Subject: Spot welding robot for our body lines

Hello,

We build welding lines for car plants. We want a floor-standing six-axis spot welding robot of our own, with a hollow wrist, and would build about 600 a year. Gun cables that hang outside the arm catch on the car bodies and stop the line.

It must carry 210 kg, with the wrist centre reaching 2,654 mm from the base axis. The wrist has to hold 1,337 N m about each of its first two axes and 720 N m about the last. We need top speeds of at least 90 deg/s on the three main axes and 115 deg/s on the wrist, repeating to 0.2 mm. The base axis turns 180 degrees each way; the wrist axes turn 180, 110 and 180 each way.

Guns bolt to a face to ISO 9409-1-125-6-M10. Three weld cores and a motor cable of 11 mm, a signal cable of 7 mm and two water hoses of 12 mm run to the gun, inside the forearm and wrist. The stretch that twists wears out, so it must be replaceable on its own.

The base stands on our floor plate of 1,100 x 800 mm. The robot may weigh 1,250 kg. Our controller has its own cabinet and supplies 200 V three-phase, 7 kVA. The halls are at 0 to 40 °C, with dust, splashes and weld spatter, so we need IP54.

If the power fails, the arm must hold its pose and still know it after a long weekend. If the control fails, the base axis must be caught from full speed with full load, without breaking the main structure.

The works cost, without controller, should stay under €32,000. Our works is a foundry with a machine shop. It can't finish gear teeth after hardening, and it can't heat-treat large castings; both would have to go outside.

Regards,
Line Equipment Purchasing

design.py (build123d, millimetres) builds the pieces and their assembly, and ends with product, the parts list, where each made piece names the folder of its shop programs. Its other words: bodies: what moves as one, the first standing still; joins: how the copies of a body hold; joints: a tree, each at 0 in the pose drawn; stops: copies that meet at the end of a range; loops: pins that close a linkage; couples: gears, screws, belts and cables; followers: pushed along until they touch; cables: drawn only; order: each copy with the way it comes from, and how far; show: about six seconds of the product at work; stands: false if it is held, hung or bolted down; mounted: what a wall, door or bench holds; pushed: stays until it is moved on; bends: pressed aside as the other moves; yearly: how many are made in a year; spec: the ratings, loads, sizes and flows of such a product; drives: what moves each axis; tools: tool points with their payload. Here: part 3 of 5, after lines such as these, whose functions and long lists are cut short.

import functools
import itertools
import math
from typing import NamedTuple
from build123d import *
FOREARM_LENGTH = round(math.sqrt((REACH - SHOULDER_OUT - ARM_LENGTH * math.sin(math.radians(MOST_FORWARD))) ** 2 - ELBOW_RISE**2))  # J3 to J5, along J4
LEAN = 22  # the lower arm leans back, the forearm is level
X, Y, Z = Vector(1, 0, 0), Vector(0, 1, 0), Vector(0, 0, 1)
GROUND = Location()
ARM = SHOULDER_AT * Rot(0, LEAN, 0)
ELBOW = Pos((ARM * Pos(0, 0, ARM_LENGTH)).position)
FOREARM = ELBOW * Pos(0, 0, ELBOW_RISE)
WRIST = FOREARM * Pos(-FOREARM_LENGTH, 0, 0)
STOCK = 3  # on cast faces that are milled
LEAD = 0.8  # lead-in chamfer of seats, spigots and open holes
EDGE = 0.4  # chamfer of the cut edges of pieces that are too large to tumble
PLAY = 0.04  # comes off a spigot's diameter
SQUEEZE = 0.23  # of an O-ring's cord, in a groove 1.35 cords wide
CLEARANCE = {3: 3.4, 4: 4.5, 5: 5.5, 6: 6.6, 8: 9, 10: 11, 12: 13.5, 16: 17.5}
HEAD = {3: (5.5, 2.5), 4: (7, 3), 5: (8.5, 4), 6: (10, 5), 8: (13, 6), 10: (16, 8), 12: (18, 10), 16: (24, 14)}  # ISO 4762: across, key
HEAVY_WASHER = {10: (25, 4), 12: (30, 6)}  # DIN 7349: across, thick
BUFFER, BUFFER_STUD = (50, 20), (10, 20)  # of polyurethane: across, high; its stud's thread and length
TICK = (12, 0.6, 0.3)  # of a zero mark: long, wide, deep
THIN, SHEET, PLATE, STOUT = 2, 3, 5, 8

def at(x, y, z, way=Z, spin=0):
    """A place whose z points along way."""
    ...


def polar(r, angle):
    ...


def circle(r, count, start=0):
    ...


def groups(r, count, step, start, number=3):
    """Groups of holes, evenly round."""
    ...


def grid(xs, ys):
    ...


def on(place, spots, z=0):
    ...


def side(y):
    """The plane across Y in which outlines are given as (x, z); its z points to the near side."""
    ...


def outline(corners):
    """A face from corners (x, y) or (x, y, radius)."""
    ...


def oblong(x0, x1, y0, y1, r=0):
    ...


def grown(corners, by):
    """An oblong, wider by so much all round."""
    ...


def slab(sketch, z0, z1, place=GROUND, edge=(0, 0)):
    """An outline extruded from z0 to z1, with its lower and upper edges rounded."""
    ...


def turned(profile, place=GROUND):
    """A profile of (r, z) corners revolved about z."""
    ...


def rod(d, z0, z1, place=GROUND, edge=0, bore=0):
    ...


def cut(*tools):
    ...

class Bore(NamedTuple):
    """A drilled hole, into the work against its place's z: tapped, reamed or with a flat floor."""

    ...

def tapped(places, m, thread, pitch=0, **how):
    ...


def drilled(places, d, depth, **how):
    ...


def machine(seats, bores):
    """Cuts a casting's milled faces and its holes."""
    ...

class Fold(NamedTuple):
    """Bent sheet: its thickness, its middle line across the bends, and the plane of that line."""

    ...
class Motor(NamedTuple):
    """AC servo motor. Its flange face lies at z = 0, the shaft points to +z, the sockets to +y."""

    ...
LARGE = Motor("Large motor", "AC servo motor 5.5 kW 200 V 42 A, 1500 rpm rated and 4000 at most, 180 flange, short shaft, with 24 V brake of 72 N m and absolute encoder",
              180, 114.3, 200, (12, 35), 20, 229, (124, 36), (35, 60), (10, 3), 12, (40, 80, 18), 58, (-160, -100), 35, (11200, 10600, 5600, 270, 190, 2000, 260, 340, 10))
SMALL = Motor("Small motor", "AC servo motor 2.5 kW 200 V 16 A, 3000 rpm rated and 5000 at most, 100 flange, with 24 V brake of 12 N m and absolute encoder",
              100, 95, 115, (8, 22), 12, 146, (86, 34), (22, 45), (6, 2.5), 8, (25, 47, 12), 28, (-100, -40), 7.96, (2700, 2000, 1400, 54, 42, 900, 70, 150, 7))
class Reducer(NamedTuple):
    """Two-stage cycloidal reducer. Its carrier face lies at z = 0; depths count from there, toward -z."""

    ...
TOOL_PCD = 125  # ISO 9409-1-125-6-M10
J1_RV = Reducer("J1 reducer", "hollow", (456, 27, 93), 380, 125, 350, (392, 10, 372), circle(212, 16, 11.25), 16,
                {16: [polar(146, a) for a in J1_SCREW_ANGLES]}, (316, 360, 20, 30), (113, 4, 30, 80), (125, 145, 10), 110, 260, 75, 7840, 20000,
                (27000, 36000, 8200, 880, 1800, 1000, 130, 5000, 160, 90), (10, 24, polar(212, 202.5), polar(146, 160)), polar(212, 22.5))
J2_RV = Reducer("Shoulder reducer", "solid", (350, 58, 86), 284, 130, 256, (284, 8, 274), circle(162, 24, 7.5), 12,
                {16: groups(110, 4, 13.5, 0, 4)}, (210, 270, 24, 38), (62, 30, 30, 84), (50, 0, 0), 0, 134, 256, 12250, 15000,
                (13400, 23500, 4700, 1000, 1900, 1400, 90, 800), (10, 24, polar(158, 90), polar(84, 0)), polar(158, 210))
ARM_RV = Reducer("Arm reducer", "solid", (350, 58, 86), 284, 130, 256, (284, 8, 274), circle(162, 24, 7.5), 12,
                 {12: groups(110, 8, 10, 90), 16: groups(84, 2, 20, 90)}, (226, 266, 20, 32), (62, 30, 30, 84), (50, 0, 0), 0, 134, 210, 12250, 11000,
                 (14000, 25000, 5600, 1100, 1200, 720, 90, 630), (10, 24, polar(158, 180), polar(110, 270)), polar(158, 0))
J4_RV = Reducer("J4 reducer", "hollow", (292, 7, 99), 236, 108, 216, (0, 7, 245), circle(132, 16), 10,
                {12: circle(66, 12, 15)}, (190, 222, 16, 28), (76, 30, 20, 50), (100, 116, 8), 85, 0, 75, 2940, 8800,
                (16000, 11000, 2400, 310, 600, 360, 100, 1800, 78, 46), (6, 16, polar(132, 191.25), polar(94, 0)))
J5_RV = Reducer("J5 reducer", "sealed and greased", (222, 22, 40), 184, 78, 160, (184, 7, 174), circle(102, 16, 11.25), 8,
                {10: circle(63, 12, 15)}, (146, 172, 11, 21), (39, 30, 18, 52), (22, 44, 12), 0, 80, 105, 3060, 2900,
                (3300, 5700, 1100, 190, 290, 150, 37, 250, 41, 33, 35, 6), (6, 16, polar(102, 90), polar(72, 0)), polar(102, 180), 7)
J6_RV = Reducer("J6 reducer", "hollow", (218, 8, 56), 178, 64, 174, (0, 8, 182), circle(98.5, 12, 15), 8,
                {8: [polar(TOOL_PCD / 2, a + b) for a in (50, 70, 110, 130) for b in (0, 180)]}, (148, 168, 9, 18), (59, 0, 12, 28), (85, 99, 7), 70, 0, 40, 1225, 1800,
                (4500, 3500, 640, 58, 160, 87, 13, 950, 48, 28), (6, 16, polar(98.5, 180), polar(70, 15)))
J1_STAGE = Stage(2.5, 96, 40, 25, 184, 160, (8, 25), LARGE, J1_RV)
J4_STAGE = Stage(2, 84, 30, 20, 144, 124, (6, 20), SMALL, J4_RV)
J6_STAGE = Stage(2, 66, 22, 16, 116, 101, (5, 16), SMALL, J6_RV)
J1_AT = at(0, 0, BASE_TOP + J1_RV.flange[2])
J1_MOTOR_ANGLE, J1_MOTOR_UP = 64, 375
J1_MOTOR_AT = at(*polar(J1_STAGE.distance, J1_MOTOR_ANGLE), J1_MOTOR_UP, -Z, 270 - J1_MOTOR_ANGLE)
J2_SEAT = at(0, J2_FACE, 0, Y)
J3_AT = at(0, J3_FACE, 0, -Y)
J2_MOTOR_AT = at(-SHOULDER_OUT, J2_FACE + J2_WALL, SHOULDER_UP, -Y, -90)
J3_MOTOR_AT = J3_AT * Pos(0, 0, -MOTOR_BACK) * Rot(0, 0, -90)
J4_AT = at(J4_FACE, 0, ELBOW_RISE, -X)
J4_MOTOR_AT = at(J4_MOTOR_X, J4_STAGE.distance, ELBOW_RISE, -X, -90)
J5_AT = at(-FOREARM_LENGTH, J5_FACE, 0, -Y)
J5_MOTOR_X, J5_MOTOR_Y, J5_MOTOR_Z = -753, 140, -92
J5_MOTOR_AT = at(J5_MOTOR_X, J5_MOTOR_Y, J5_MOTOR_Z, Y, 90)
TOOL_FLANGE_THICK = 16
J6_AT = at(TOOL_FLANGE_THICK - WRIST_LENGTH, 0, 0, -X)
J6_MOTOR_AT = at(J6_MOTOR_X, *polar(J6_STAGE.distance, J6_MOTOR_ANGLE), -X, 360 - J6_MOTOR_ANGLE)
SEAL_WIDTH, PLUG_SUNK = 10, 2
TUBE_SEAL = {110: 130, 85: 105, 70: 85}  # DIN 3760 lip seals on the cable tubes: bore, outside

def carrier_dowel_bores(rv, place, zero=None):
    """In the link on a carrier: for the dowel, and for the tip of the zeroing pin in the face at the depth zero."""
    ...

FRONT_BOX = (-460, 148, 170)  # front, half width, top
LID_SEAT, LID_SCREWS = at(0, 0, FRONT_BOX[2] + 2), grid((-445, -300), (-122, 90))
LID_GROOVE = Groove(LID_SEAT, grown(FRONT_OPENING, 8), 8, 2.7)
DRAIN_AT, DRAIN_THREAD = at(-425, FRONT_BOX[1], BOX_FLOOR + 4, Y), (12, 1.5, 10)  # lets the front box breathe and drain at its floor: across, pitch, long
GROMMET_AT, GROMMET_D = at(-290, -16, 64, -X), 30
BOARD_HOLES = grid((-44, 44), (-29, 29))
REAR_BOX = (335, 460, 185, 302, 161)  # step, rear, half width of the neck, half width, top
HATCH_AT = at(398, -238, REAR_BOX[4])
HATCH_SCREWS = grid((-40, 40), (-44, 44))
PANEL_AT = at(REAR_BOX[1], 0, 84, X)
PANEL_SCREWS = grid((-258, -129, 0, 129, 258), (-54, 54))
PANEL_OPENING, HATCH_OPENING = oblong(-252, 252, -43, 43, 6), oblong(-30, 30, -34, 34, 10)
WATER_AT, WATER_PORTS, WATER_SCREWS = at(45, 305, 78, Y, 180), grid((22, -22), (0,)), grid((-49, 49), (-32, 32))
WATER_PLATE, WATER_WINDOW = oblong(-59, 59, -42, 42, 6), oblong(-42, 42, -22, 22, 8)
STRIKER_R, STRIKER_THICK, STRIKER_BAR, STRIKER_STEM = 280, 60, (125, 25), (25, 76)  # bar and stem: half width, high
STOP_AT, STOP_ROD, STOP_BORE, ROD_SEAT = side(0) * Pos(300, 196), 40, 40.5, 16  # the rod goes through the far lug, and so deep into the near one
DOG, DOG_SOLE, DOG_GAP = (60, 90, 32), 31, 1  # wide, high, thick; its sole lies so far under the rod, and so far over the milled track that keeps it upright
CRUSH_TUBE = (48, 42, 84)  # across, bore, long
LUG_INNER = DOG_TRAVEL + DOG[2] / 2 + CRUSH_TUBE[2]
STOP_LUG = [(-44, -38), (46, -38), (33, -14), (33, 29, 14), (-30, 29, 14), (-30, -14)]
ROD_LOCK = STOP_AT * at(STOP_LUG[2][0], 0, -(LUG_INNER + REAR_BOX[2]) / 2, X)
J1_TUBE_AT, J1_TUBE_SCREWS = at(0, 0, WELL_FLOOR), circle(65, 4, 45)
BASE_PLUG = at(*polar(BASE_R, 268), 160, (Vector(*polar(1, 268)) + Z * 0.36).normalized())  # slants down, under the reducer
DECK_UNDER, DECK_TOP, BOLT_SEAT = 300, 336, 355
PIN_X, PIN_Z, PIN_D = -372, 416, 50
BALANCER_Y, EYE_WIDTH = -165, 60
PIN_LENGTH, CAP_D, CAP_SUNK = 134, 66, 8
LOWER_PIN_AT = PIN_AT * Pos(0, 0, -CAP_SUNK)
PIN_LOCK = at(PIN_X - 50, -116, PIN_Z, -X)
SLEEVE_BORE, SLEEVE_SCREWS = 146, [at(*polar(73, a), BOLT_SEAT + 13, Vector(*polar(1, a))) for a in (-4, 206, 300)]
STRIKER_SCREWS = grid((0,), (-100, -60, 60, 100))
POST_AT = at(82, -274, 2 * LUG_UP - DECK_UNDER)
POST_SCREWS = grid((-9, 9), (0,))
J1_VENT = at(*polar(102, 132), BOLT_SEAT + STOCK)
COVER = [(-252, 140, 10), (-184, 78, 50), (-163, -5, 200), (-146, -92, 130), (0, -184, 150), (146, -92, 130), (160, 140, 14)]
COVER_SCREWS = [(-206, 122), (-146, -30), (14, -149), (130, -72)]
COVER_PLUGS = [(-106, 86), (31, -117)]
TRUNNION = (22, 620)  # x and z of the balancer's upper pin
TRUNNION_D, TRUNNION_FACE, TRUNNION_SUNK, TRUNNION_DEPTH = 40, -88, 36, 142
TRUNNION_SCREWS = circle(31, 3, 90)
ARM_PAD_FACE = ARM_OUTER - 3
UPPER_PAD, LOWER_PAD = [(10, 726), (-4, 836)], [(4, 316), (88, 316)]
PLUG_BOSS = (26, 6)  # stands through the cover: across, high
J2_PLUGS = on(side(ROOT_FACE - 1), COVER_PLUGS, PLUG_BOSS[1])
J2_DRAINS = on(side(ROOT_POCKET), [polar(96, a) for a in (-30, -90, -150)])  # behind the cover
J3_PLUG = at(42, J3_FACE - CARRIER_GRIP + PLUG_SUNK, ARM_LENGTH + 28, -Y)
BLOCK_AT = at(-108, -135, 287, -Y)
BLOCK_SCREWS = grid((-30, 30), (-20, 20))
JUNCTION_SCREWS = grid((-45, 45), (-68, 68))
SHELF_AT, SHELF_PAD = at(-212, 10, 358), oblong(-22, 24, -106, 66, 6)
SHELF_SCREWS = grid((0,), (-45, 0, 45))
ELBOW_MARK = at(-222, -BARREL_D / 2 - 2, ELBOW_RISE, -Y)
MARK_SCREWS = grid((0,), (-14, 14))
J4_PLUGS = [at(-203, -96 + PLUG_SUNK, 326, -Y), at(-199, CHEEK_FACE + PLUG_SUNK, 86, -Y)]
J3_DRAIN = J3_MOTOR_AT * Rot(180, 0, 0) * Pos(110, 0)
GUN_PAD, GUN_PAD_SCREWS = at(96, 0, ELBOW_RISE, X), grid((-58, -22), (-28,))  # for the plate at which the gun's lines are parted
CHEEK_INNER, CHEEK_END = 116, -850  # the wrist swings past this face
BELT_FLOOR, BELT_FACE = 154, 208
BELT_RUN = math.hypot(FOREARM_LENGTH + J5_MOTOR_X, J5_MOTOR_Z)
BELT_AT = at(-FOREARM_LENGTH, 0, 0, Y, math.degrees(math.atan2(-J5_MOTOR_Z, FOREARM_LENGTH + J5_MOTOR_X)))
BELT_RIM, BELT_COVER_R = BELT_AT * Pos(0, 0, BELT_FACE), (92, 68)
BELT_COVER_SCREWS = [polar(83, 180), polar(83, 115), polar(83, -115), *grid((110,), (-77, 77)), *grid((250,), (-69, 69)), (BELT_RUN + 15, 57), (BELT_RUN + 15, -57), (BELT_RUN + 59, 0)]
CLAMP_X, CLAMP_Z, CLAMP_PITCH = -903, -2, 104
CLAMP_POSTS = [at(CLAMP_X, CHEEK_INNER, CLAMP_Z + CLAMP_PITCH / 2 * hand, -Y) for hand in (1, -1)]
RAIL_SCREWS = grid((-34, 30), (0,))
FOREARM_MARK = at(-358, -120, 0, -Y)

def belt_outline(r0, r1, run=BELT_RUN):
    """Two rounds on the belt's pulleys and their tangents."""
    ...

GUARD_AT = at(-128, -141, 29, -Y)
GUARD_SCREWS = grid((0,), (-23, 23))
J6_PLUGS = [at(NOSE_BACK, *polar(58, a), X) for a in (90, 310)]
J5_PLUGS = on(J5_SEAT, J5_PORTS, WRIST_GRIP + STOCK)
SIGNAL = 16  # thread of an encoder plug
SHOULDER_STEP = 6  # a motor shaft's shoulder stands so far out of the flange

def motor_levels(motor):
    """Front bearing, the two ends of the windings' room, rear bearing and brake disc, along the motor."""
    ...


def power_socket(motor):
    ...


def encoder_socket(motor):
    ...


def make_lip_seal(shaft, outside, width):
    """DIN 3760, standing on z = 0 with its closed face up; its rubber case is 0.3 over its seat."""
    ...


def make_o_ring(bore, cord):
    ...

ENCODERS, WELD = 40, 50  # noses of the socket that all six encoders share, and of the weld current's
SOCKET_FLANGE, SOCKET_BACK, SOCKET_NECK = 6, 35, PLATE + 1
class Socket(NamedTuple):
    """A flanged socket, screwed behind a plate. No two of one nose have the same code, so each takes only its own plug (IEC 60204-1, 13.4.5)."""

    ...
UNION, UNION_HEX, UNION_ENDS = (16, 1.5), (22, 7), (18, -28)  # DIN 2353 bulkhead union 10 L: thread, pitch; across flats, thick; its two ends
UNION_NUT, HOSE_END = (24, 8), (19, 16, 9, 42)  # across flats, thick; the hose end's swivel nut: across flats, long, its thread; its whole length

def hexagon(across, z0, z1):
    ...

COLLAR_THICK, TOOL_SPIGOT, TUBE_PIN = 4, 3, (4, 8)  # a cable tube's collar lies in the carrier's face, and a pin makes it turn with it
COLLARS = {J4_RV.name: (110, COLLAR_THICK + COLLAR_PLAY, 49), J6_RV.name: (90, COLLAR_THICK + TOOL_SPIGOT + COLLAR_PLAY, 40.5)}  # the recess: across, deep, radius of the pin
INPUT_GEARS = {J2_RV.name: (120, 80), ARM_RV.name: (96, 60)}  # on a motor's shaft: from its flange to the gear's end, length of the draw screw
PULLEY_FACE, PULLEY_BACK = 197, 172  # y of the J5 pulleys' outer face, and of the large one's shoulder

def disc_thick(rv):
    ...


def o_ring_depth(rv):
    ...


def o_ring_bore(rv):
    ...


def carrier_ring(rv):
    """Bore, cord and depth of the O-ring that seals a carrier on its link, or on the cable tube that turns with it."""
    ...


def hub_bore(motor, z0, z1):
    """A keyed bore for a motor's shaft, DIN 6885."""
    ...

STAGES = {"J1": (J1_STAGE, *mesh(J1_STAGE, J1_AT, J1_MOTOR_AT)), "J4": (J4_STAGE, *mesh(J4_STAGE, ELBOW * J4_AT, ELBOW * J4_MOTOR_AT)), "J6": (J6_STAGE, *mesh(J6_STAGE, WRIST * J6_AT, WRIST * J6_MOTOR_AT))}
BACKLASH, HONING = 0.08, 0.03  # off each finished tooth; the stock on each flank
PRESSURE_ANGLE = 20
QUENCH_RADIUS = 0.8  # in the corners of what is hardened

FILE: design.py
def teeth(module, count):
    """An involute gear's outline, with a tooth on +x."""
    pitch, angle = module * count / 2, math.radians(PRESSURE_ANGLE)
    base, root, tip = pitch * math.cos(angle), pitch - 1.25 * module, pitch + module
    involute = lambda a: math.tan(a) - a
    half = lambda r: math.degrees((math.pi * module / 2 - BACKLASH) / (2 * pitch) + involute(angle) - involute(math.acos(min(base / r, 1))))
    foot, edges = max(base, root), []
    for k in range(count):
        p = lambda r, way, step=0: polar(r, 360 * (k + step) / count + way * half(r))
        edges += [Edge.make_three_point_arc(p(foot, way), p((foot + tip) / 2 - 0.2 * module, way), p(tip, way)) for way in (-1, 1)]
        edges += [Edge.make_line(p(root, way), p(foot, way)) for way in (-1, 1) if foot > root]
        edges += [Edge.make_three_point_arc(p(tip, -1), p(tip, 0), p(tip, 1)), Edge.make_three_point_arc(p(root, 1), p(root, 0, 0.5), p(root, -1, 1))]
    return Face(Wire(edges))


def tip_chamfer(stage, count, z, way):
    """Takes the corner off the teeth at the face z, which looks along way."""
    tip = stage.module * (count + 2) / 2
    return turned([(tip - LEAD - 1, z + way), (tip + 1, z + way), (tip + 1, z - way * (LEAD + 1))])


def pinion_sizes(stage):
    """Hub, start of the teeth and end of a pinion, in its motor's frame."""
    across, length = stage.motor.shaft
    return round(1.6 * across), length - stage.width - 2, length + 1


def pinion(stage):
    hub, start, end = pinion_sizes(stage)
    with BuildPart() as gear:
        add(slab(teeth(stage.module, stage.pinion), start, end))
        add(turned([(0, SHOULDER_STEP), (hub / 2, SHOULDER_STEP), (hub / 2, start, QUENCH_RADIUS), (hub / 2 + 1, start), (hub / 2 + 1, end), (0, end)]))
        cut(*hub_bore(stage.motor, 0, end + 1), tip_chamfer(stage, stage.pinion, end, 1))
    return gear.part


def wheel_recess(stage):
    return math.ceil(stage.pcd + HEAD[stage.screw[0]][0] + 5)


def wheel_bores(stage):
    return drilled(on(GROUND, stage.holes, stage.grip), CLEARANCE[stage.screw[0]], stage.grip + 1)


def wheel(stage):
    with BuildPart() as gear:
        add(slab(teeth(stage.module, stage.wheel), 0, stage.width))
        cut(rod(stage.rv.sun[0], -1, stage.width), turned([(0, stage.grip), (wheel_recess(stage) / 2, stage.grip, QUENCH_RADIUS), (wheel_recess(stage) / 2, stage.width + 1), (0, stage.width + 1)]))
        cut(tip_chamfer(stage, stage.wheel, 0, -1), tip_chamfer(stage, stage.wheel, stage.width, 1))
        machine([], wheel_bores(stage))
    return gear.part


def make_j1_pinion():
    return pinion(J1_STAGE)


def make_j4_pinion():
    return pinion(J4_STAGE)


def make_j6_pinion():
    return pinion(J6_STAGE)


def make_j1_wheel():
    return wheel(J1_STAGE)


def make_j4_wheel():
    return wheel(J4_STAGE)


def make_j6_wheel():
    return wheel(J6_STAGE)


def revolved(profile):
    with BuildPart() as piece:
        with BuildSketch(Plane.XZ):
            add(outline(profile))
        revolve(axis=Axis.Z)
    return piece.part


# The cable tubes; each has a hardened and ground track for its lip seal, a lead-in to DIN 3760, and a rounded mouth at both ends
J1_TUBE_FLANGE = (72, 5)  # radius, thick
J1_TUBE = [(49, -18, 4), (54, -18), (55 - 2 * PLAY, -16), (55 - 2 * PLAY, 0), (J1_TUBE_FLANGE[0], 0), J1_TUBE_FLANGE, (55, J1_TUBE_FLANGE[1]), (55, 232), (52, 242), (49, 242, 2.5)]
J1_TUBE_BORES = drilled(on(GROUND, J1_TUBE_SCREWS, J1_TUBE_FLANGE[1]), CLEARANCE[5], J1_TUBE_FLANGE[1] + 1)


def collared_profile(rv, bore, length, end, mouth):
    """end: across the small end of the lead-in; mouth: the radius at the collar's end."""
    collar, r = COLLARS[rv.name][0] / 2 - 0.1, rv.tube / 2
    return [(bore / 2, 0, mouth), (collar, 0), (collar, -COLLAR_THICK), (r, -COLLAR_THICK), (r, 3 * (r - end / 2) - length), (end / 2, -length), (bore / 2, -length, 1.5)]


def collar_bores(rv):
    return drilled([Pos(COLLARS[rv.name][2], 0, 0)], TUBE_PIN[0] + 0.2, COLLAR_THICK + 1)


TOOL_BORE = 62
J4_TUBE, J6_LINER = collared_profile(J4_RV, 76, 189, 80, 4), collared_profile(J6_RV, TOOL_BORE, 125, 66, 1)


def drilled_round(profile, bores):
    with BuildPart() as piece:
        add(revolved(profile))
        machine([], bores)
    return piece.part


def make_j1_cable_tube():
    return drilled_round(J1_TUBE, J1_TUBE_BORES)


def make_j4_cable_tube():
    return drilled_round(J4_TUBE, collar_bores(J4_RV))


def make_j6_liner():
    return drilled_round(J6_LINER, collar_bores(J6_RV))


# The tool face: ISO 9409-1-125-6-M10
TOOL_D, TOOL_RECESS, TOOL_GRIP = 160, (80, 8), 7
TOOL_PILOT = COLLARS[J6_RV.name][0] - PLAY
LIP, LIP_MOUTH = TOOL_FLANGE_THICK - TOOL_RECESS[1], 1.5  # the recess's floor; the gun's lines leave through the open bore, over its rounded mouth
LIP_SLOT, LIP_SLOT_DEPTH, LIP_SLOT_END, LIP_SLOT_ANGLE = 5, 4, 37, 15  # two slots and six holes in the lip take the user's hose guide: wide, deep, radius of their ends' centres, angle
LIP_SCREWS = groups((TOOL_BORE + TOOL_RECESS[0]) / 4, 3, 55, LIP_SLOT_ANGLE + 90, 2)
TOOL_FLANGE = [(TOOL_BORE / 2, -TOOL_SPIGOT), (TOOL_PILOT / 2 - LEAD, -TOOL_SPIGOT), (TOOL_PILOT / 2, LEAD - TOOL_SPIGOT), (TOOL_PILOT / 2, 0), (TOOL_D / 2, 0), (TOOL_D / 2, TOOL_FLANGE_THICK - 1),
               (TOOL_D / 2 - 1, TOOL_FLANGE_THICK), (TOOL_RECESS[0] / 2 + LEAD, TOOL_FLANGE_THICK), (TOOL_RECESS[0] / 2, TOOL_FLANGE_THICK - LEAD), (TOOL_RECESS[0] / 2, LIP), (TOOL_BORE / 2, LIP, LIP_MOUTH)]
TOOL_FACE = at(0, 0, TOOL_FLANGE_THICK)
TOOL_BORES = [
    *drilled(on(TOOL_FACE, J6_RV.out_holes[8]), 14, TOOL_FLANGE_THICK - TOOL_GRIP, flat=True),
    *drilled(on(TOOL_FACE, J6_RV.out_holes[8]), CLEARANCE[8], TOOL_FLANGE_THICK + 1),
    *tapped(on(TOOL_FACE, circle(TOOL_PCD / 2, 6, 30)), 10, TOOL_FLANGE_THICK + 3),
    *drilled(on(TOOL_FACE, circle(TOOL_PCD / 2, 2)), 10, TOOL_FLANGE_THICK + 3, ream=True),
    *carrier_dowel_bores(J6_RV, GROUND),
    *tapped(on(GROUND, LIP_SCREWS, LIP), 4, 6),
]


def make_tool_flange():
    with BuildPart() as flange:
        add(drilled_round(TOOL_FLANGE, TOOL_BORES))
        with BuildSketch(Plane.XY.offset(LIP)):
            SlotCenterToCenter(2 * LIP_SLOT_END, LIP_SLOT, rotation=LIP_SLOT_ANGLE)
        extrude(amount=-LIP_SLOT_DEPTH, mode=Mode.SUBTRACT)
    return flange.part


# ================================================================ J5 belt drive: HTD 8M
BELT_PITCH, BELT_WIDTH, BELT_THICK, PULLEY_TEETH = 8, 20, 2.2, (44, 22)
WASHER = {8: (28, 3), 12: (44, 4)}  # ISO 7094: across, thick


def pulley_radius(count):
    return count * BELT_PITCH / (2 * math.pi) - 0.69


def make_pulley(count, back, origin):
    """A stock pulley with a keyed bore, from y = back to the face; the small one has flanges."""
    r, end = pulley_radius(count), PULLEY_FACE - origin
    with BuildPart() as pulley:
        with BuildSketch(Plane.XY.offset(end - BELT_WIDTH - 2.5)):
            Circle(r)
            with PolarLocations(r - 0.9, count):
                Circle(2.55, mode=Mode.SUBTRACT)
        extrude(amount=BELT_WIDTH + 2.5)
        add(rod(40, back - origin, end - 1))
        if count == min(PULLEY_TEETH):
            add([rod(2 * r + 6, z, z + 1) for z in (end - BELT_WIDTH - 3, end - 1)])
        cut(*hub_bore(SMALL, -1, end + 1))
    return pulley.part


def make_belt():
    """Its teeth are left out."""
    with BuildPart() as belt:
        add(slab(belt_outline(*(pulley_radius(n) + BELT_THICK for n in PULLEY_TEETH)), 0, BELT_WIDTH))
        cut(slab(belt_outline(*(pulley_radius(n) for n in PULLEY_TEETH)), -1, BELT_WIDTH + 1))
    return belt.part


# ================================================================ Balancer: z runs from the upper pin to the lower one
UPPER_PIN = (ARM * Pos(TRUNNION[0], BALANCER_Y, TRUNNION[1])).position
LOWER_PIN = Vector(PIN_X, BALANCER_Y, PIN_Z)
SPAN = (LOWER_PIN - UPPER_PIN).length
BALANCER = at(*UPPER_PIN, (LOWER_PIN - UPPER_PIN).normalized())
EYE_AT = side(BALANCER_Y) * Pos(PIN_X, PIN_Z) * Rot(0, 0, math.degrees(math.atan2(UPPER_PIN.Z - PIN_Z, UPPER_PIN.X - PIN_X))) * Pos(0, 0, -EYE_WIDTH / 2)
CYLINDER_D, CYLINDER_END, CYLINDER_NOSE, ROD_D = 104, 520, (72, 10), 60
PISTON, STROKE = (84, 436, 30), (-236, 4)  # across, where it stands, long; the working range takes 212
SLEEVE_D, SLEEVE_LENGTH = 120, 190
BOOT_LENGTH = 112  # free; it folds against the eye
EYE_R, EYE_NECK, EYE_HALF, EYE_BORE, ROD_THREAD = 58, 82, 42, 55, (24, 2, 30)
EYE_ANGLE = 76  # where the eye's flanks leave its round
EYE_THREAD = tapped([at(EYE_NECK, 0, EYE_WIDTH / 2, X)], ROD_THREAD[0], ROD_THREAD[2] + 4, ROD_THREAD[1])
BUSH_PRESS = 0.08  # a bush is so much over its seat, and its bore closes by as much as it goes in


def make_bush(bore, pin):
    """ISO 3547, before it is pressed in."""
    return tube(bore + BUSH_PRESS, pin + BUSH_PRESS + PLAY / 2, EYE_WIDTH)


def make_gas_cylinder():
    r, (piston, start, length), (nose, high) = CYLINDER_D / 2, PISTON, CYLINDER_NOSE
    floor, guide = start + STROKE[0], start + length + STROKE[1]
    with BuildPart() as cylinder:
        add(turned([(0, 52), (r, 52, 14), (r, CYLINDER_END), (nose / 2, CYLINDER_END), (nose / 2, CYLINDER_END + high), (ROD_D / 2 + PLAY, CYLINDER_END + high), (ROD_D / 2 + PLAY, guide), (piston / 2 + PLAY, guide),
                    (piston / 2 + PLAY, floor), (piston / 2 - 3, floor), (piston / 2 - 3, 72), (0, 72)]))
        add(slab([(-40, 60), (-40, -40, 39), (40, -40, 39), (40, 60)], -EYE_WIDTH / 2, EYE_WIDTH / 2, side(0)))
        cut(rod(TRUNNION_D + 4, -EYE_WIDTH, EYE_WIDTH, side(0)))
    return cylinder.part


def make_gas_rod():
    (piston, start, length), (m, _, thread), end = PISTON, ROD_THREAD, SPAN - EYE_NECK
    return revolved([(0, start), (piston / 2, start), (piston / 2, start + length), (ROD_D / 2, start + length), (ROD_D / 2, end), (m / 2, end), (m / 2, end + thread - 1), (m / 2 - 1, end + thread), (0, end + thread)])


def make_rod_boot():
    r, folds = CYLINDER_NOSE[0] / 2, 8
    inside = [(r, 0), (r, CYLINDER_NOSE[1]), *((r + 1.5 - 3 * (k % 2), CYLINDER_NOSE[1] + k * (BOOT_LENGTH - CYLINDER_NOSE[1]) / folds) for k in range(1, folds + 1))]
    return revolved(inside + [(x + 1, z) for x, z in inside[::-1]])


def tube(across, bore, length):
    with BuildPart() as piece:
        with BuildSketch():
            Circle(across / 2)
            Circle(bore / 2, mode=Mode.SUBTRACT)
        extrude(amount=length)
    return piece.part


def make_balancer_sleeve():
    return tube(SLEEVE_D, CYLINDER_D + 0.2, SLEEVE_LENGTH)


def eye_outline():
    with BuildSketch() as sketch:
        with BuildLine():
            round_end = CenterArc((0, 0), EYE_R, EYE_ANGLE, 360 - 2 * EYE_ANGLE)
            Polyline(round_end @ 1, (EYE_NECK, -EYE_HALF), (EYE_NECK, EYE_HALF), round_end @ 0)
        make_face()
    return sketch.face()

def make_rod_eye():
    return plate(eye_outline(), EYE_WIDTH, [([(0, 0)], EYE_BORE)], EYE_THREAD)


CAP_THICK, CAP_SCREWS = 5, circle(17, 4, 45)
LOWER_PIN_PROFILE = [(0, 0), ((PIN_D - PLAY) / 2, 0), ((PIN_D - PLAY) / 2, 3 - PIN_LENGTH), (PIN_D / 2 - 1.5, -PIN_LENGTH), (0, -PIN_LENGTH)]
PIN_LOCK_SCREW, DOG_POINT = (12, 30), (8.5, 6)  # its point stands in a hole of the pin, so that the pin can neither turn nor walk
PIN_LOCK_HOLE = Bore(at(-PIN_D / 2, 0, LOWER_PIN_AT.position.Y - PIN_LOCK.position.Y, -X), *DOG_POINT)
LOWER_PIN_BORES = [*tapped(on(GROUND, CAP_SCREWS), 6, 11), PIN_LOCK_HOLE]
TRUNNION_FLANGE = (78, 8)
UPPER_PIN_PROFILE = [(0, TRUNNION_FLANGE[1]), (TRUNNION_FLANGE[0] / 2 - 1, TRUNNION_FLANGE[1]), (TRUNNION_FLANGE[0] / 2, TRUNNION_FLANGE[1] - 1), (TRUNNION_FLANGE[0] / 2, 0), ((TRUNNION_D - PLAY) / 2, 0),
                     ((TRUNNION_D - PLAY) / 2, 3 - TRUNNION_DEPTH), (TRUNNION_D / 2 - 1.5, -TRUNNION_DEPTH), (0, -TRUNNION_DEPTH)]
UPPER_PIN_BORES = drilled(on(GROUND, TRUNNION_SCREWS, TRUNNION_FLANGE[1]), CLEARANCE[6], TRUNNION_FLANGE[1] + 1)


def make_lower_pin():
    return drilled_round(LOWER_PIN_PROFILE, LOWER_PIN_BORES)


def make_upper_pin():
    return drilled_round(UPPER_PIN_PROFILE, UPPER_PIN_BORES)


# ================================================================ Sheet and plate
def plate(sketch, thick, holes=(), bores=(), edge=0):
    """A flat piece on z = 0, with cut holes given as (spots, across); edge chamfers its outline on both faces."""
    with BuildPart() as piece:
        with BuildSketch():
            add(sketch if isinstance(sketch, Face) else outline(sketch))
            for spots, across in holes:
                with Locations(*spots):
                    Circle(across / 2, mode=Mode.SUBTRACT)
        extrude(amount=thick)
        if edge:
            chamfer([e for face in piece.faces().filter_by(Plane.XY) for e in face.outer_wire().edges()], edge)
        if bores:
            machine([], bores)
    return piece.part


def through(places, m, thick):
    """Screw holes cut in a bent piece."""
    return [rod(CLEARANCE[m], -1, thick + 1, p) for p in places]


def make_pin_cap():
    return plate(Face(Wire.make_circle(CAP_D / 2)), CAP_THICK, [(CAP_SCREWS, CLEARANCE[6])])


LID_HALF, LID_BACK, LID_DOWN = 136, -286, 40
RUBBER, FOAM = (1.5, 1.2), (3, 2)  # gaskets: thick, squeezed; foam takes up the unevenness of a cast face
HATCH_FACE, PANEL_BACK = HATCH_AT * Pos(0, 0, FOAM[1]), PANEL_AT * Pos(0, 0, FOAM[1])
BELT_COVER_AT = BELT_AT * Pos(0, 0, BELT_FACE + RUBBER[1])
HATCH, PANEL = oblong(-52, 52, -56, 56, 4), oblong(-270, 270, -66, 66, 6)


class Gasket(NamedTuple):
    rim: list
    opening: list
    holes: list
    screw: int
    thick: float

    def solid(self):
        return plate(outline(self.rim).make_holes([outline(self.opening).outer_wire()]), self.thick, [(self.holes, CLEARANCE[self.screw])] if self.holes else [])


def belt_corners(r0, r1):
    """The belt's outline as four rounded corners."""
    slope = math.asin((r0 - r1) / BELT_RUN)
    ends = [(x, r0 / math.cos(slope) - x * math.tan(slope), r - 1) for x, r in ((-r0, r0), (BELT_RUN + r1, r1))]
    return [(x, -y, r) for x, y, r in ends] + ends[::-1]


LID_GASKET = Gasket(*(grown(LID_GROOVE.path, (LID_GROOVE.width / 2 - 0.5) * hand) for hand in (1, -1)), [], 0, 4)  # foam, squeezed by a third
HATCH_GASKET = Gasket(HATCH, HATCH_OPENING, HATCH_SCREWS, 5, FOAM[0])
PANEL_GASKET = Gasket(PANEL, PANEL_OPENING, PANEL_SCREWS, 6, FOAM[0])
BELT_GASKET = Gasket(belt_corners(*(r - 0.5 for r in BELT_COVER_R)), belt_corners(*(r - 18 for r in BELT_COVER_R)), BELT_COVER_SCREWS, 6, RUBBER[0])


def make_front_lid():
    front, top = FRONT_BOX[0] - SHEET, LID_SEAT.position.Z + SHEET / 2
    with BuildPart() as lid:
        add(Fold(SHEET, [(LID_BACK, top), (front, top), (front, LID_DOWN)], side(0)).solid(-LID_HALF, LID_HALF))
        cut(*through(on(LID_SEAT, LID_SCREWS), 6, SHEET))
    return lid.part


def make_lid_gasket():
    return LID_GASKET.solid()


def make_hatch_gasket():
    return HATCH_GASKET.solid()


def make_panel_gasket():
    return PANEL_GASKET.solid()


def make_belt_gasket():
    return BELT_GASKET.solid()


def make_hatch():
    return plate(HATCH, SHEET, [(HATCH_SCREWS, CLEARANCE[5])])


PANEL_SOCKETS = {
    "J1 power": Socket(LARGE.plug, 1, (-22, 0)), "J2 power": Socket(LARGE.plug, 2, (-100, 0)), "J3 power": Socket(LARGE.plug, 3, (56, 0)),
    **{name: Socket(SMALL.plug, code, spot) for code, (name, spot) in enumerate(zip(("J4 power", "J5 power", "J6 power", "gun motor"), grid((-178, -226), (-22, 22))), 1)},
    "weld": Socket(WELD, 1, (132, 0)), "encoder": Socket(ENCODERS, 1, (194, 0)), "gun signal": Socket(SIGNAL, 4, (236, 0)),
}


def socket_screws(back, sockets, m):
    """On the face of the plate whose back is given."""
    return [p for s in sockets.values() if s.screw == m for p in on(back * Pos(*s.spot), s.holes, PLATE)]


def socket_bores(back, sockets):
    return [b for m in (3, 4) for b in drilled(socket_screws(back, sockets, m), CLEARANCE[m], PLATE + 1)]


def cut_outs(sockets):
    return [([s.spot], s.d + 1) for s in sockets.values()]


PANEL_BORES = socket_bores(GROUND, PANEL_SOCKETS)


def make_connector_panel(edge=EDGE):
    return plate(PANEL, PLATE, [(PANEL_SCREWS, CLEARANCE[6]), *cut_outs(PANEL_SOCKETS)], PANEL_BORES, edge)


def make_water_plate():
    with BuildPart() as cover:
        add(plate(WATER_PLATE, PLATE, [(WATER_SCREWS, CLEARANCE[6]), (WATER_PORTS, UNION[0] + 0.5)]))
        with BuildSketch():
            with Locations((0, WATER_WINDOW[0][1] + 1)):
                SlotOverall(24, 6)
        extrude(amount=PLATE, mode=Mode.SUBTRACT)
    return cover.part


# The gun's lines are parted behind J4, so that the length that twists in forearm and wrist is changed alone
GUN_PLATE_AT = GUN_PAD * Pos(0, 0, PLATE) * Rot(0, 180, 0)
GUN_SOCKETS = {name: PANEL_SOCKETS[name]._replace(spot=spot) for name, spot in (("weld", (2, 22)), ("gun motor", (60, 42)), ("gun signal", (60, 2)))}
GUN_PORTS, GUN_PLATE_BORES = grid((-52,), (2, 44)), socket_bores(GROUND, GUN_SOCKETS)


def make_gun_plate():
    return plate(oblong(-72, 86, -40, 66, 6), PLATE, [([(-x, y) for x, y in GUN_PAD_SCREWS], CLEARANCE[8]), (GUN_PORTS, UNION[0] + 0.5), *cut_outs(GUN_SOCKETS)], GUN_PLATE_BORES)


def make_shoulder_cover(edge=EDGE):
    return plate(COVER, SHEET, [(COVER_SCREWS, CLEARANCE[6]), (COVER_PLUGS, PLUG_BOSS[0] + 4)], edge=edge)


def make_junction_lid():
    return plate(oblong(-55, 55, -78, 78, 8), THIN, [(JUNCTION_SCREWS, CLEARANCE[6])])


def make_belt_cover(edge=EDGE):
    return plate(belt_outline(*BELT_COVER_R), SHEET, [(BELT_COVER_SCREWS, CLEARANCE[6])], edge=edge)


def make_motor_rail():
    return plate(oblong(-46, 46, -8, 8, 3), SHEET, [(RAIL_SCREWS, CLEARANCE[6])])


def make_zero_mark():
    with BuildPart() as mark:
        add(plate(oblong(-8, 8, -22, 22, 2), THIN, [(MARK_SCREWS, CLEARANCE[3])]))
        with BuildSketch(Plane.XY.offset(THIN)):
            Rectangle(*TICK[:2])
        extrude(amount=-TICK[2], mode=Mode.SUBTRACT)
    return mark.part


# Saddles hold the harness: z stands on the bracket, the harness runs along y
BUNDLE_D, SADDLE_UP, SADDLE_FEET = 56, 35, grid((-42, 42), (0,))
SADDLE_R, SADDLE_HALF, SADDLE_GRIP = 30, 9, 2  # inside; half width; its rubber liner squeezes the harness by so much
UPPER_SADDLE = side(ARM_PAD_FACE - PLATE) * Pos(30, 864) * Rot(0, 0, -2)
LOWER_SADDLE = side(ARM_PAD_FACE - PLATE) * Pos(60, 254) * Rot(0, 0, 7)
ELBOW_CROSSING, CROSSING_Z, ELBOW_PLATE_Y = -38, (297, 319), -294
ELBOW_SADDLE = side(ELBOW_PLATE_Y - STOUT) * Pos(-108, 150) * Rot(0, 0, 18)
POST_X, POST_TOP = 116, 540
POST_SADDLE = at(POST_X + STOUT / 2, -274, 486, X) * Rot(0, 0, 90)


def saddle_bores(place, thick=PLATE):
    return tapped(on(place, SADDLE_FEET), 5, thick + 2)


def make_saddle():
    r, reach = SADDLE_R + SHEET / 2, SADDLE_FEET[1][0] + 9
    with BuildPart() as saddle:
        with BuildSketch(Plane.XZ):
            with BuildLine():
                Polyline((-reach, SHEET / 2), (-r, SHEET / 2), (-r, SADDLE_UP))
                ThreePointArc((-r, SADDLE_UP), (0, SADDLE_UP + r), (r, SADDLE_UP))
                Polyline((r, SADDLE_UP), (r, SHEET / 2), (reach, SHEET / 2))
                offset(amount=SHEET / 2, kind=Kind.INTERSECTION)
            make_face()
        extrude(amount=SADDLE_HALF, both=True)
        cut(*through(on(GROUND, SADDLE_FEET), 5, SHEET))
    return saddle.part


def make_saddle_liner():
    with BuildPart() as liner:
        with BuildSketch(Plane.XZ):
            Rectangle(2 * SADDLE_R, SADDLE_UP, align=(Align.CENTER, Align.MIN))
            with Locations((0, SADDLE_UP)):
                Circle(SADDLE_R)
                Circle((BUNDLE_D - SADDLE_GRIP) / 2, mode=Mode.SUBTRACT)
        extrude(amount=SADDLE_HALF + 1, both=True)
    return liner.part


ARM_BRACKET_AT = side(ARM_PAD_FACE)
UPPER_BRACKET_BORES = saddle_bores(ARM_BRACKET_AT.inverse() * UPPER_SADDLE)
LOWER_BRACKET_BORES = saddle_bores(ARM_BRACKET_AT.inverse() * LOWER_SADDLE)


def make_upper_bracket():
    return plate([(-24, 830, 20), (-24, 882, 6), (84, 878, 8), (84, 842, 10), (30, 712, 8), (-4, 712, 8), (-16, 744, 20)], PLATE, [(UPPER_PAD, CLEARANCE[8])], UPPER_BRACKET_BORES)


def make_lower_bracket():
    return plate([(-24, 308, 6), (-20, 334, 6), (104, 334, 8), (114, 242, 8), (8, 236, 8), (2, 272, 20)], PLATE, [(LOWER_PAD, CLEARANCE[8])], LOWER_BRACKET_BORES)


POST_BORES = saddle_bores(POST_SADDLE, STOUT) + drilled(on(POST_AT, POST_SCREWS, STOUT), CLEARANCE[8], STOUT + 1)


def make_cable_post():
    x, y, z = POST_AT.position
    with BuildPart() as post:
        add(Fold(STOUT, [(x - 24, z + STOUT / 2), (POST_X, z + STOUT / 2), (POST_X, POST_TOP)], side(y)).solid(-18, 18))
        machine([], POST_BORES)
    return post.part


ELBOW_BRACKET_BORES = saddle_bores(ELBOW_SADDLE, STOUT)


def make_elbow_bracket():
    (x, y, _), (low, high) = BLOCK_AT.position, CROSSING_Z
    inner, outer, neck = y - STOUT / 2, ELBOW_PLATE_Y - STOUT / 2, ELBOW_CROSSING - 26
    with BuildPart() as bracket:
        add(Fold(STOUT, [(x, inner), (ELBOW_CROSSING, inner), (ELBOW_CROSSING, outer), (neck - 2, outer)]).solid(low, high))
        add(slab(oblong(-46, 46, -32, 32, 4), 0, STOUT, BLOCK_AT))
        add(slab([(neck, high), (-76, high, 20), (-166, 226, 20), (-164, 122, 10), (-50, 150, 8), (-24, 176, 8), (-28, 244, 8), (neck - 4, 256, 8), (neck - 4, low), (neck, low)], 0, STOUT, side(ELBOW_PLATE_Y)))
        cut(*through(on(BLOCK_AT, BLOCK_SCREWS), 8, STOUT))
        machine([], ELBOW_BRACKET_BORES)
    return bracket.part


SHELF_UP, SHELF_END, SHELF_TOP, SHELF_Y = 386, 2, 484, (-52, 76)
SHELF_WALL = at(SHELF_END + PLATE / 2, 0, 440, -X)  # its back
# Power and encoder sockets take turns, which leaves a finger's room round each plug
SHELF_SOCKETS = {f"J{code + 3} {kind}": Socket(d, code, (y, 20 * hand * (-1) ** code)) for kind, d, hand in (("power", SMALL.plug, 1), ("encoder", SIGNAL, -1)) for code, y in enumerate((52, 12, -28), 1)}
SHELF_BORES = socket_bores(SHELF_WALL, SHELF_SOCKETS)


def make_connector_shelf():
    x, _, z = SHELF_AT.position
    with BuildPart() as shelf:
        add(Fold(PLATE, [(x - 18, z + PLATE / 2), (-170, z + PLATE / 2), (-120, SHELF_UP), (SHELF_END, SHELF_UP), (SHELF_END, SHELF_TOP)], side(0)).solid(-SHELF_Y[1], -SHELF_Y[0]))
        cut(*through(on(SHELF_AT, SHELF_SCREWS), 8, PLATE), *(rod(d, -1, PLATE + 1, p) for spots, d in cut_outs(SHELF_SOCKETS) for p in on(SHELF_WALL, spots)))
        cut(*through(on(at(0, 0, SHELF_UP - PLATE / 2), grid((-96, -28), (-32, 56))), 6, PLATE))
        machine([], SHELF_BORES)
    return shelf.part


GUARD_TOP, GUARD_BACK = 78, 2


def make_motor_guard():
    y = GUARD_AT.position.Y
    with BuildPart() as guard:
        add(slab([(-143, 68), (-143, -12, 4), (-55, -37, 40), (-21, -103, 4), (25, -103, 4), (25, -38, 4), (GUARD_BACK, -38), (GUARD_BACK, 68)], 0, SHEET, side(y)))
        add(Fold(SHEET, [(y - SHEET / 2, 64), (y - SHEET / 2, GUARD_TOP + SHEET / 2), (-84, GUARD_TOP + SHEET / 2)], at(0, 0, 0, X)).solid(-108, GUARD_BACK))
        cut(slab(oblong(-92, -16, y - 5, y + 16), 58, 90))
        cut(*through(on(GUARD_AT, GUARD_SCREWS), 6, SHEET), *through(on(side(y), grid((13,), (-50, -63, -76))), 4, SHEET))
        with BuildSketch(Plane.XZ.offset(-y)):
            with Locations((-9, -64)):
                SlotOverall(26, 6, rotation=90)
        extrude(amount=SHEET, mode=Mode.SUBTRACT)
    return guard.part


# The conduit's clamp stands on the forearm's cheek: spacers, two halves, spacers and the bar, on two screws
SPACER = (16, 9, 28)  # across, bore, long
CONDUIT_D, CLAMP_HALF = 76, (52, 128, 20)  # deep, long, thick
CONDUIT_GRIP = 1  # the shut halves are so much under the conduit
CLAMP_DEPTH = 2 * (SPACER[2] + CLAMP_HALF[0])
CLAMP_AT = at(CLAMP_X, CHEEK_INNER - CLAMP_DEPTH / 2, CLAMP_Z, X)
CLAMP_BORES = drilled([at(CLAMP_HALF[0], CLAMP_PITCH / 2 * hand, CLAMP_HALF[2] / 2, X) for hand in (1, -1)], CLEARANCE[8], CLAMP_HALF[0] + 1)
BAR_SCREWS = [p * Pos(0, 0, CLAMP_DEPTH) for p in CLAMP_POSTS]


def make_conduit_clamp():
    deep, length, thick = CLAMP_HALF
    return plate(oblong(0, deep, -length / 2, length / 2), thick, [([(0, 0)], CONDUIT_D - CONDUIT_GRIP)], CLAMP_BORES)


def make_conduit_bar():
    x, y = CLAMP_X, CHEEK_INNER - CLAMP_DEPTH - SHEET / 2
    with BuildPart() as bar:
        add(Fold(SHEET, [(x - 32, y + 18), (x - 17, y), (x + 17, y), (x + 32, y + 18)]).solid(-68, 64))
        cut(*through(BAR_SCREWS, 8, SHEET))
    return bar.part


def make_spacer():
    return tube(*SPACER)


J1_GUARD, J1_GUARD_AT = (156, SLEEVE_BORE + 1.6, 170), at(0, 0, BOLT_SEAT + STOCK)  # across, bore, high
J1_GUARD_BORES = drilled([J1_GUARD_AT.inverse() * p * Pos(0, 0, (J1_GUARD[0] - SLEEVE_BORE) / 2) for p in SLEEVE_SCREWS], CLEARANCE[5], 8)


def make_j1_cable_guard():
    with BuildPart() as guard:
        add(tube(*J1_GUARD))
        machine([], J1_GUARD_BORES)
    return guard.part


# ================================================================ J1 stop
# Stretched out with its rated load the robot has 3400 kg m2 about J1, and 6.9 kJ at 115 degrees a second. A crush tube folds at about 120 kN
# over 60 mm, 12 degrees of J1, and takes 7.2 kJ; the dog's friction takes 1.4 more. It is changed after a crash, as such stops are.
# A motor that still drives adds 1.7 kJ, which leaves nothing in hand: the tubes must be made longer before release
STRIKER_BORES = drilled(on(at(0, -STRIKER_BAR[1], STRIKER_THICK / 2, -Y), [(y, 0) for _, y in STRIKER_SCREWS]), CLEARANCE[12], STRIKER_BAR[1] + 1)
DOG_BORES = drilled([at(0, DOG_SOLE - DOG[1] / 2, DOG[2])], STOP_BORE, DOG[2] + 1)
STOP_ROD_PROFILE = [(0, LUG_INNER + ROD_SEAT), (STOP_ROD / 2 - 1, LUG_INNER + ROD_SEAT), (STOP_ROD / 2, LUG_INNER + ROD_SEAT - 1), (STOP_ROD / 2, 1 - REAR_BOX[2]), (STOP_ROD / 2 - 1, -REAR_BOX[2]), (0, -REAR_BOX[2])]
ROD_LOCK_HOLE = Bore(STOP_AT.inverse() * ROD_LOCK * Pos(0, 0, STOP_ROD / 2 - STOP_LUG[2][0]), *DOG_POINT)
# A set screw next to the lug draws each crush tube against the rod; its head lies flush
TUBE_SCREW, TUBE_SHIFT = (4, 5), (CRUSH_TUBE[1] - STOP_ROD) / 2
TUBE_SCREW_AT = at(CRUSH_TUBE[0] / 2, 0, 10, X)
CRUSH_TUBE_BORES = tapped([TUBE_SCREW_AT], *TUBE_SCREW)


def make_striker():
    (a, b), (c, d) = STRIKER_BAR, STRIKER_STEM
    return plate([(a, 0), (-a, 0), (-a, -b, 5), (-c, -b, 16), (-c, -d, 4), (c, -d, 4), (c, -b, 16), (a, -b, 5)], STRIKER_THICK, bores=STRIKER_BORES)


def make_stop_dog():
    wide, high, thick = DOG
    return plate(oblong(-wide / 2, wide / 2, -high / 2, high / 2), thick, bores=DOG_BORES)


def make_stop_rod():
    return drilled_round(STOP_ROD_PROFILE, [ROD_LOCK_HOLE])


def make_crush_tube():
    with BuildPart() as piece:
        add(tube(*CRUSH_TUBE))
        machine([], CRUSH_TUBE_BORES)
    return piece.part


def make_buffer():
    (across, high), (m, length) = BUFFER, BUFFER_STUD
    return revolved([*shank(m, length), (across / 2, 0), (across / 2, high, 3), (0, high)])


def make_grommet():
    """Seals the battery's lead into the base's front box."""
    r = GROMMET_D / 2
    return revolved([(2, 4), (r + 4, 4, 1), (r + 4, 0), (r + 0.3, 0), (r + 0.3, -16), (r - 1, -20), (2, -20)])


BOARD = (100, 70, 1.6)
CELLS = grid((0,), (23, 3))  # the middles of two AA holders
HOLDER_HOLES = [(x + 23.24 * hand, y - 6 * hand) for x, y in CELLS for hand in (1, -1)]


def make_battery_board():
    """Keeps the six encoders' counts while the controller is off; only the cells feed its output, so the encoders can report them spent."""
    return plate(oblong(-BOARD[0] / 2, BOARD[0] / 2, -BOARD[1] / 2, BOARD[1] / 2), BOARD[2], [(BOARD_HOLES, 3.2), (HOLDER_HOLES, 2.64)])


# ================================================================ Fasteners
BUTTON = {5: (9.5, 2.75, 3), 6: (10.5, 3.3, 4), 8: (14, 4.4, 5)}  # ISO 7380: across, high, key


def socketed(profile, key, top, depth):
    with BuildPart() as screw:
        add(turned(profile))
        with BuildSketch(Plane.XY.offset(top)):
            RegularPolygon(key / 2, 6, major_radius=False)
        extrude(amount=-depth, mode=Mode.SUBTRACT)
    return screw.part


def shank(m, length):
    tip = min(0.6, 0.12 * m)
    return [(0, -length), (m / 2 - tip, -length), (m / 2, tip - length), (m / 2, 0)]


def make_cap_screw(m, length):
    across, key = HEAD[m]
    return socketed([*shank(m, length), (across / 2, 0), (across / 2, 0.9 * m), (0.44 * across, m), (0, m)], key, m, 0.55 * m)


def make_button_screw(m, length):
    across, high, key = BUTTON[m]
    return socketed([*shank(m, length), (across / 2, 0), (across / 2, 0.15 * high), (0.45 * across, 0.4 * high), (0.35 * across, 0.75 * high), (0.22 * across, high), (0, high)], key, high, 0.6 * high)


def make_flanged_screw(m, length):
    across, key = HEAD[m]
    return socketed([*shank(m, length), (across / 2 + 2, 0), (across / 2 + 2, 1.5), (across / 2, 2), (across / 2, m + 1), (0, m + 1)], key, m + 1, 0.55 * m)


def make_washered_screw(m, length):
    """Its origin is under the captive washer, which its length counts."""
    (across, key), (wide, thick) = HEAD[m], HEAVY_WASHER[m]
    return socketed([*shank(m, length - thick), (wide / 2, 0), (wide / 2, thick), (across / 2, thick), (across / 2, thick + 0.9 * m), (0.44 * across, thick + m), (0, thick + m)], key, thick + m, 0.55 * m)


def make_lock_screw():
    (m, length), r, point = PIN_LOCK_SCREW, DOG_POINT[0] / 2 - PLAY, DOG_POINT[1] + 0.25
    return socketed([(0, -length), (r, -length), (r, point - length), (m / 2, point + 1 - length), (m / 2, 0), (0, 0)], m / 2, 0, 8)


def make_set_screw(m, length):
    return socketed([*shank(m, length), (0, 0)], m / 2, 0, m / 2)


def make_dowel(d, length):
    tip = 0.1 * d
    return revolved([(0, 0), (d / 2 - tip, 0), (d / 2, tip), (d / 2, length - tip), (d / 2 - tip, length), (0, length)])


def make_drain_plug():
    """Its sintered filter is left out."""
    m, _, length = DRAIN_THREAD
    with BuildPart() as plug:
        add(turned([*shank(m, length), (0, 0)]))
        add(hexagon(17, 0, 7))
        cut(rod(6, -length - 1, 4), rod(3, 0, 12, at(0, 0, 3.5, Y)))
    return plug.part


def make_grease_plug():
    return socketed([*shank(10, 8), (0, 0)], 5, 0, 4)


# ================================================================ The six drives in place
def toward(place, way):
    """The place, turned about its z until its x points along way."""
    frame = Plane(place)
    return place * Rot(0, 0, math.degrees(math.atan2(way.dot(frame.y_dir), way.dot(frame.x_dir))))


def axis_of(place):
    return Plane(place).z_dir


class Drive(NamedTuple):
    name: str
    motor: Motor
    number: int  # among the motors of its size
    motor_at: Location
    rv: Reducer
    rv_at: Location
    links: tuple  # the bodies of the motor, the case and the carrier
    leads: tuple  # the ways in which the power and the encoder cable leave

    @property
    def rotor_at(self):
        return STAGES[self.name][3] if self.name in STAGES else self.motor_at

    @property
    def carrier_at(self):
        return self.rv_at * Rot(0, 0, -LEAN * ("lower arm" in self.links))

    @property
    def input_at(self):
        return STAGES[self.name][1] if self.name in STAGES else self.rv_at if self.rv is J5_RV else self.motor_at

    @property
    def cap_at(self):
        return toward(self.motor_at, self.leads[1]) * Rot(0, 0, -90)

    @property
    def power_plug(self):
        return toward(self.motor_at * power_socket(self.motor), self.leads[0])

    @property
    def encoder_plug(self):
        return self.cap_at * encoder_socket(self.motor)

    @property
    def input_body(self):
        return f"{self.name} rotor" if self.rv.name in INPUT_GEARS else f"{self.name} input"

    @property
    def dowel_places(self):
        """In the case's flange and in the carrier's face."""
        _, length, in_case, in_carrier = self.rv.dowels
        return self.rv_at * Pos(*in_case, -self.rv.flange[2] - length / 2), self.carrier_at * Pos(*in_carrier, -length / 2)

    @property
    def dowels(self):
        return share(f"{self.motor.name.split()[0]} dowel", 2, self.number)

    def of_motor(self, *parts):
        """The names of its motor's copies."""
        return [n for part in parts for n in share(f"{self.motor.name} {part}", MOTOR_PARTS.get(part, (1,))[0], self.number)]

    def of_reducer(self, *parts):
        absent = [part for part, grams in itertools.zip_longest(REDUCER_PARTS, self.rv.grams) if not grams]
        return [n for part in parts if part not in absent for n in share(f"{self.rv.name} {part}", REDUCER_PARTS.get(part, (1,))[0], 0)]


def share(name, count, number):
    return [f"{name}-{count * number + k + 1}" for k in range(count)]


# Parts of a unit: how many, finish, material
STEEL, BLACK, IVORY, GREY = "steel", "black paint", "#e2dfcd paint", "#6f7278 plastic"
MOTOR_PARTS = {"housing": (1, BLACK, "aluminium"), "stator": (1, "copper", "steel"), "rotor": (1, STEEL, "steel"), "bearing inner": (2, STEEL, "steel"), "bearing outer": (2, STEEL, "steel"),
               "brake": (1, "blackened steel", "steel"), "encoder": (1, "green plastic", "PBT-GF30"), "cap": (1, BLACK, "aluminium"), "seal": (1, "black rubber", "rubber NBR")}
REDUCER_PARTS = {"case": (1, IVORY, "steel"), "carrier": (1, IVORY, "steel"), "disc": (2, STEEL, "steel"), "crank": (3, STEEL, "steel"), "main bearing inner": (2, STEEL, "steel"), "main bearing outer": (2, STEEL, "steel"),
                 "seal": (1, "#5a3324 rubber", "rubber FKM"), "input": (1, STEEL, "steel"), "input bearing inner": (2, STEEL, "steel"), "input bearing outer": (2, STEEL, "steel"),
                 "back seal": (1, "#5a3324 rubber", "rubber FKM"), "input seal": (1, "#5a3324 rubber", "rubber FKM")}
DRIVES = J1, J2, J3, J4, J5, J6 = [
    Drive("J1", LARGE, 0, J1_MOTOR_AT, J1_RV, J1_AT, ("turret", "base", "turret"), (Vector(*polar(1, J1_MOTOR_ANGLE + 90)), Vector(*polar(1, J1_MOTOR_ANGLE + 90)))),
    Drive("J2", LARGE, 1, J2_MOTOR_AT, J2_RV, ARM * J2_SEAT, ("turret", "lower arm", "turret"), (X, X + Z)),
    Drive("J3", LARGE, 2, ELBOW * J3_MOTOR_AT, ARM_RV, ELBOW * J3_AT, ("elbow", "elbow", "lower arm"), (Z, Z)),
    Drive("J4", SMALL, 0, ELBOW * J4_MOTOR_AT, J4_RV, ELBOW * J4_AT, ("elbow", "elbow", "forearm"), (Z, Z)),
    Drive("J5", SMALL, 1, FOREARM * J5_MOTOR_AT, J5_RV, FOREARM * J5_AT, ("forearm", "forearm", "wrist"), (Z - Y * 0.2, Z)),
    Drive("J6", SMALL, 2, WRIST * J6_MOTOR_AT, J6_RV, WRIST * J6_AT, ("wrist", "wrist", "flange"), (Z + Y * 0.7, Z - Y * 0.36)),
]
GREASED = J1, J2, J3, J4, J6  # their motors close a grease room


def motors(motor, *lifts, where="motor_at"):
    return [getattr(d, where) * Pos(0, 0, z) for d in DRIVES if d.motor is motor for z in lifts or (0,)]


def reducers(rv, *depths, spots=((0, 0),), where="carrier_at"):
    return [p for d in DRIVES if d.rv is rv for z in depths or (0,) for p in on(getattr(d, where), spots, -z)]


def motor_bearings(motor, where="motor_at"):
    return motors(motor, motor_levels(motor)[0], motor_levels(motor)[3], where=where)


def main_bearings(rv):
    return reducers(rv, rv.room[0], rv.end)


def input_bearings(rv):
    return reducers(rv, rv.room[0], rv.room[1] + rv.sun[2])


def discs(rv):
    return reducers(rv, rv.room[0] + disc_thick(rv) + 0.5, rv.room[1] - 0.5)


def output_seal(rv):
    """The seal itself and its places."""
    width = min(rv.main[3] - rv.nose[1] - 3, 12)
    return make_lip_seal(rv.face, rv.nose[2], width), reducers(rv, rv.nose[1] + 0.5 + width)


def back_seal(rv, shaft, outside):
    return reducers(rv, rv.width - 0.5 - rv.back_seal)[0] * Rot(180, 0, 0) * make_lip_seal(shaft, outside, rv.back_seal)


def o_ring(rv):
    return make_o_ring(o_ring_bore(rv), rv.cord), reducers(rv, o_ring_depth(rv))


def carrier_o_ring(rv):
    bore, cord, depth = carrier_ring(rv)
    return make_o_ring(bore, cord), reducers(rv, depth)


def spigot_o_ring(d, cord, place):
    """Round a spigot that points along the place's z."""
    return place * Pos(0, 0, cord * (1 - SQUEEZE) / 2) * make_o_ring(d, cord)

def tube_seal(rv, place):
    return place * Pos(0, 0, -SEAL_WIDTH - 1) * Rot(180, 0, 0) * Pos(0, 0, -SEAL_WIDTH) * make_lip_seal(rv.tube, TUBE_SEAL[rv.tube], SEAL_WIDTH)


def shaft_end(drive):
    return drive.rotor_at * Pos(0, 0, drive.motor.shaft[1] + 1)


PULLEY_ENDS = [FOREARM * at(x, PULLEY_FACE, z, Y) for x, z in ((-FOREARM_LENGTH, 0), (J5_MOTOR_X, J5_MOTOR_Z))]
SADDLES = [POST_SADDLE, ARM * LOWER_SADDLE, ARM * UPPER_SADDLE, ELBOW * ELBOW_SADDLE]
MARKS = [ELBOW * ELBOW_MARK, FOREARM * FOREARM_MARK]
PANEL_FACE = PANEL_BACK * Pos(0, 0, PLATE)
ELBOW_SOCKETS = {**SHELF_SOCKETS, **GUN_SOCKETS}
ON_PANEL = {name: PANEL_BACK * Pos(*s.spot) for name, s in PANEL_SOCKETS.items()}
ON_ELBOW = {name: ELBOW * (SHELF_WALL if name in SHELF_SOCKETS else GUN_PLATE_AT) * Pos(*s.spot) for name, s in ELBOW_SOCKETS.items()}
PLUGS = {name: place * Pos(0, 0, SOCKET_NECK) for name, place in ON_ELBOW.items()}
BOOTED = [name for name, s in SHELF_SOCKETS.items() if s.d == SMALL.plug]
COUPLINGS = on(WATER_AT, WATER_PORTS, PLATE) + on(ELBOW * GUN_PLATE_AT, GUN_PORTS, PLATE)
HOSE_ENDS = [p * Pos(0, 0, UNION_ENDS[1]) * Rot(180, 0, 0) for p in COUPLINGS] + [p * Pos(0, 0, UNION_ENDS[0]) for p in COUPLINGS[2:]]  # in the base, behind the gun's plate, ahead of it
GREASE = [("base", BASE_PLUG), ("turret", J1_VENT), *(("lower arm", ARM * p) for p in (*J2_PLUGS, J3_PLUG)), *(("elbow", ELBOW * p) for p in (J3_DRAIN, *J4_PLUGS)),
          *(("wrist", WRIST * p) for p in (*J6_PLUGS, *J5_PLUGS)), *(("lower arm", ARM * p) for p in J2_DRAINS)]
CRUSH_TUBES = [STOP_AT * Rot(turn, 0, 0) * Pos(TUBE_SHIFT, 0, -LUG_INNER) for turn in (180, 0)]
GUARD_SEAL_AT, GUARD_SEAL_DEPTH = J1_GUARD_AT * Pos(0, 0, J1_GUARD[2]), 30


# ================================================================ The lines from the base, and the two rubber blocks that grip them
class Line(NamedTuple):
    d: float
    start: Location  # the back of its socket, or its hose end
    transit: tuple  # its hole in the base's transit block; the hoses pass beside it
    spot: tuple  # where it lies in the J1 tube and in the guard's seal
    strand: tuple = ()  # where it lies in the harness


def in_harness(d, start, transit, place=None):
    """The harness has the J3 motor's cable in its middle, nine thick lines round it, and the thin ones between these."""
    u, v = (0, 0) if place is None else polar(THIN_RING if d == SIGNAL_CABLE else (LARGE_CABLE + d) / 2, 40 * place)
    return Line(d, start, transit, (-1.25 * u, -1.25 * v - 15), (u, v))


def socket_back(place, spot=(0, 0)):
    return place * Pos(*spot, -SOCKET_BACK) * Rot(180, 0, 0)


def hose_mouth(number):
    return HOSE_ENDS[number] * Pos(0, 0, HOSE_END[3] - HOSE_END[2])
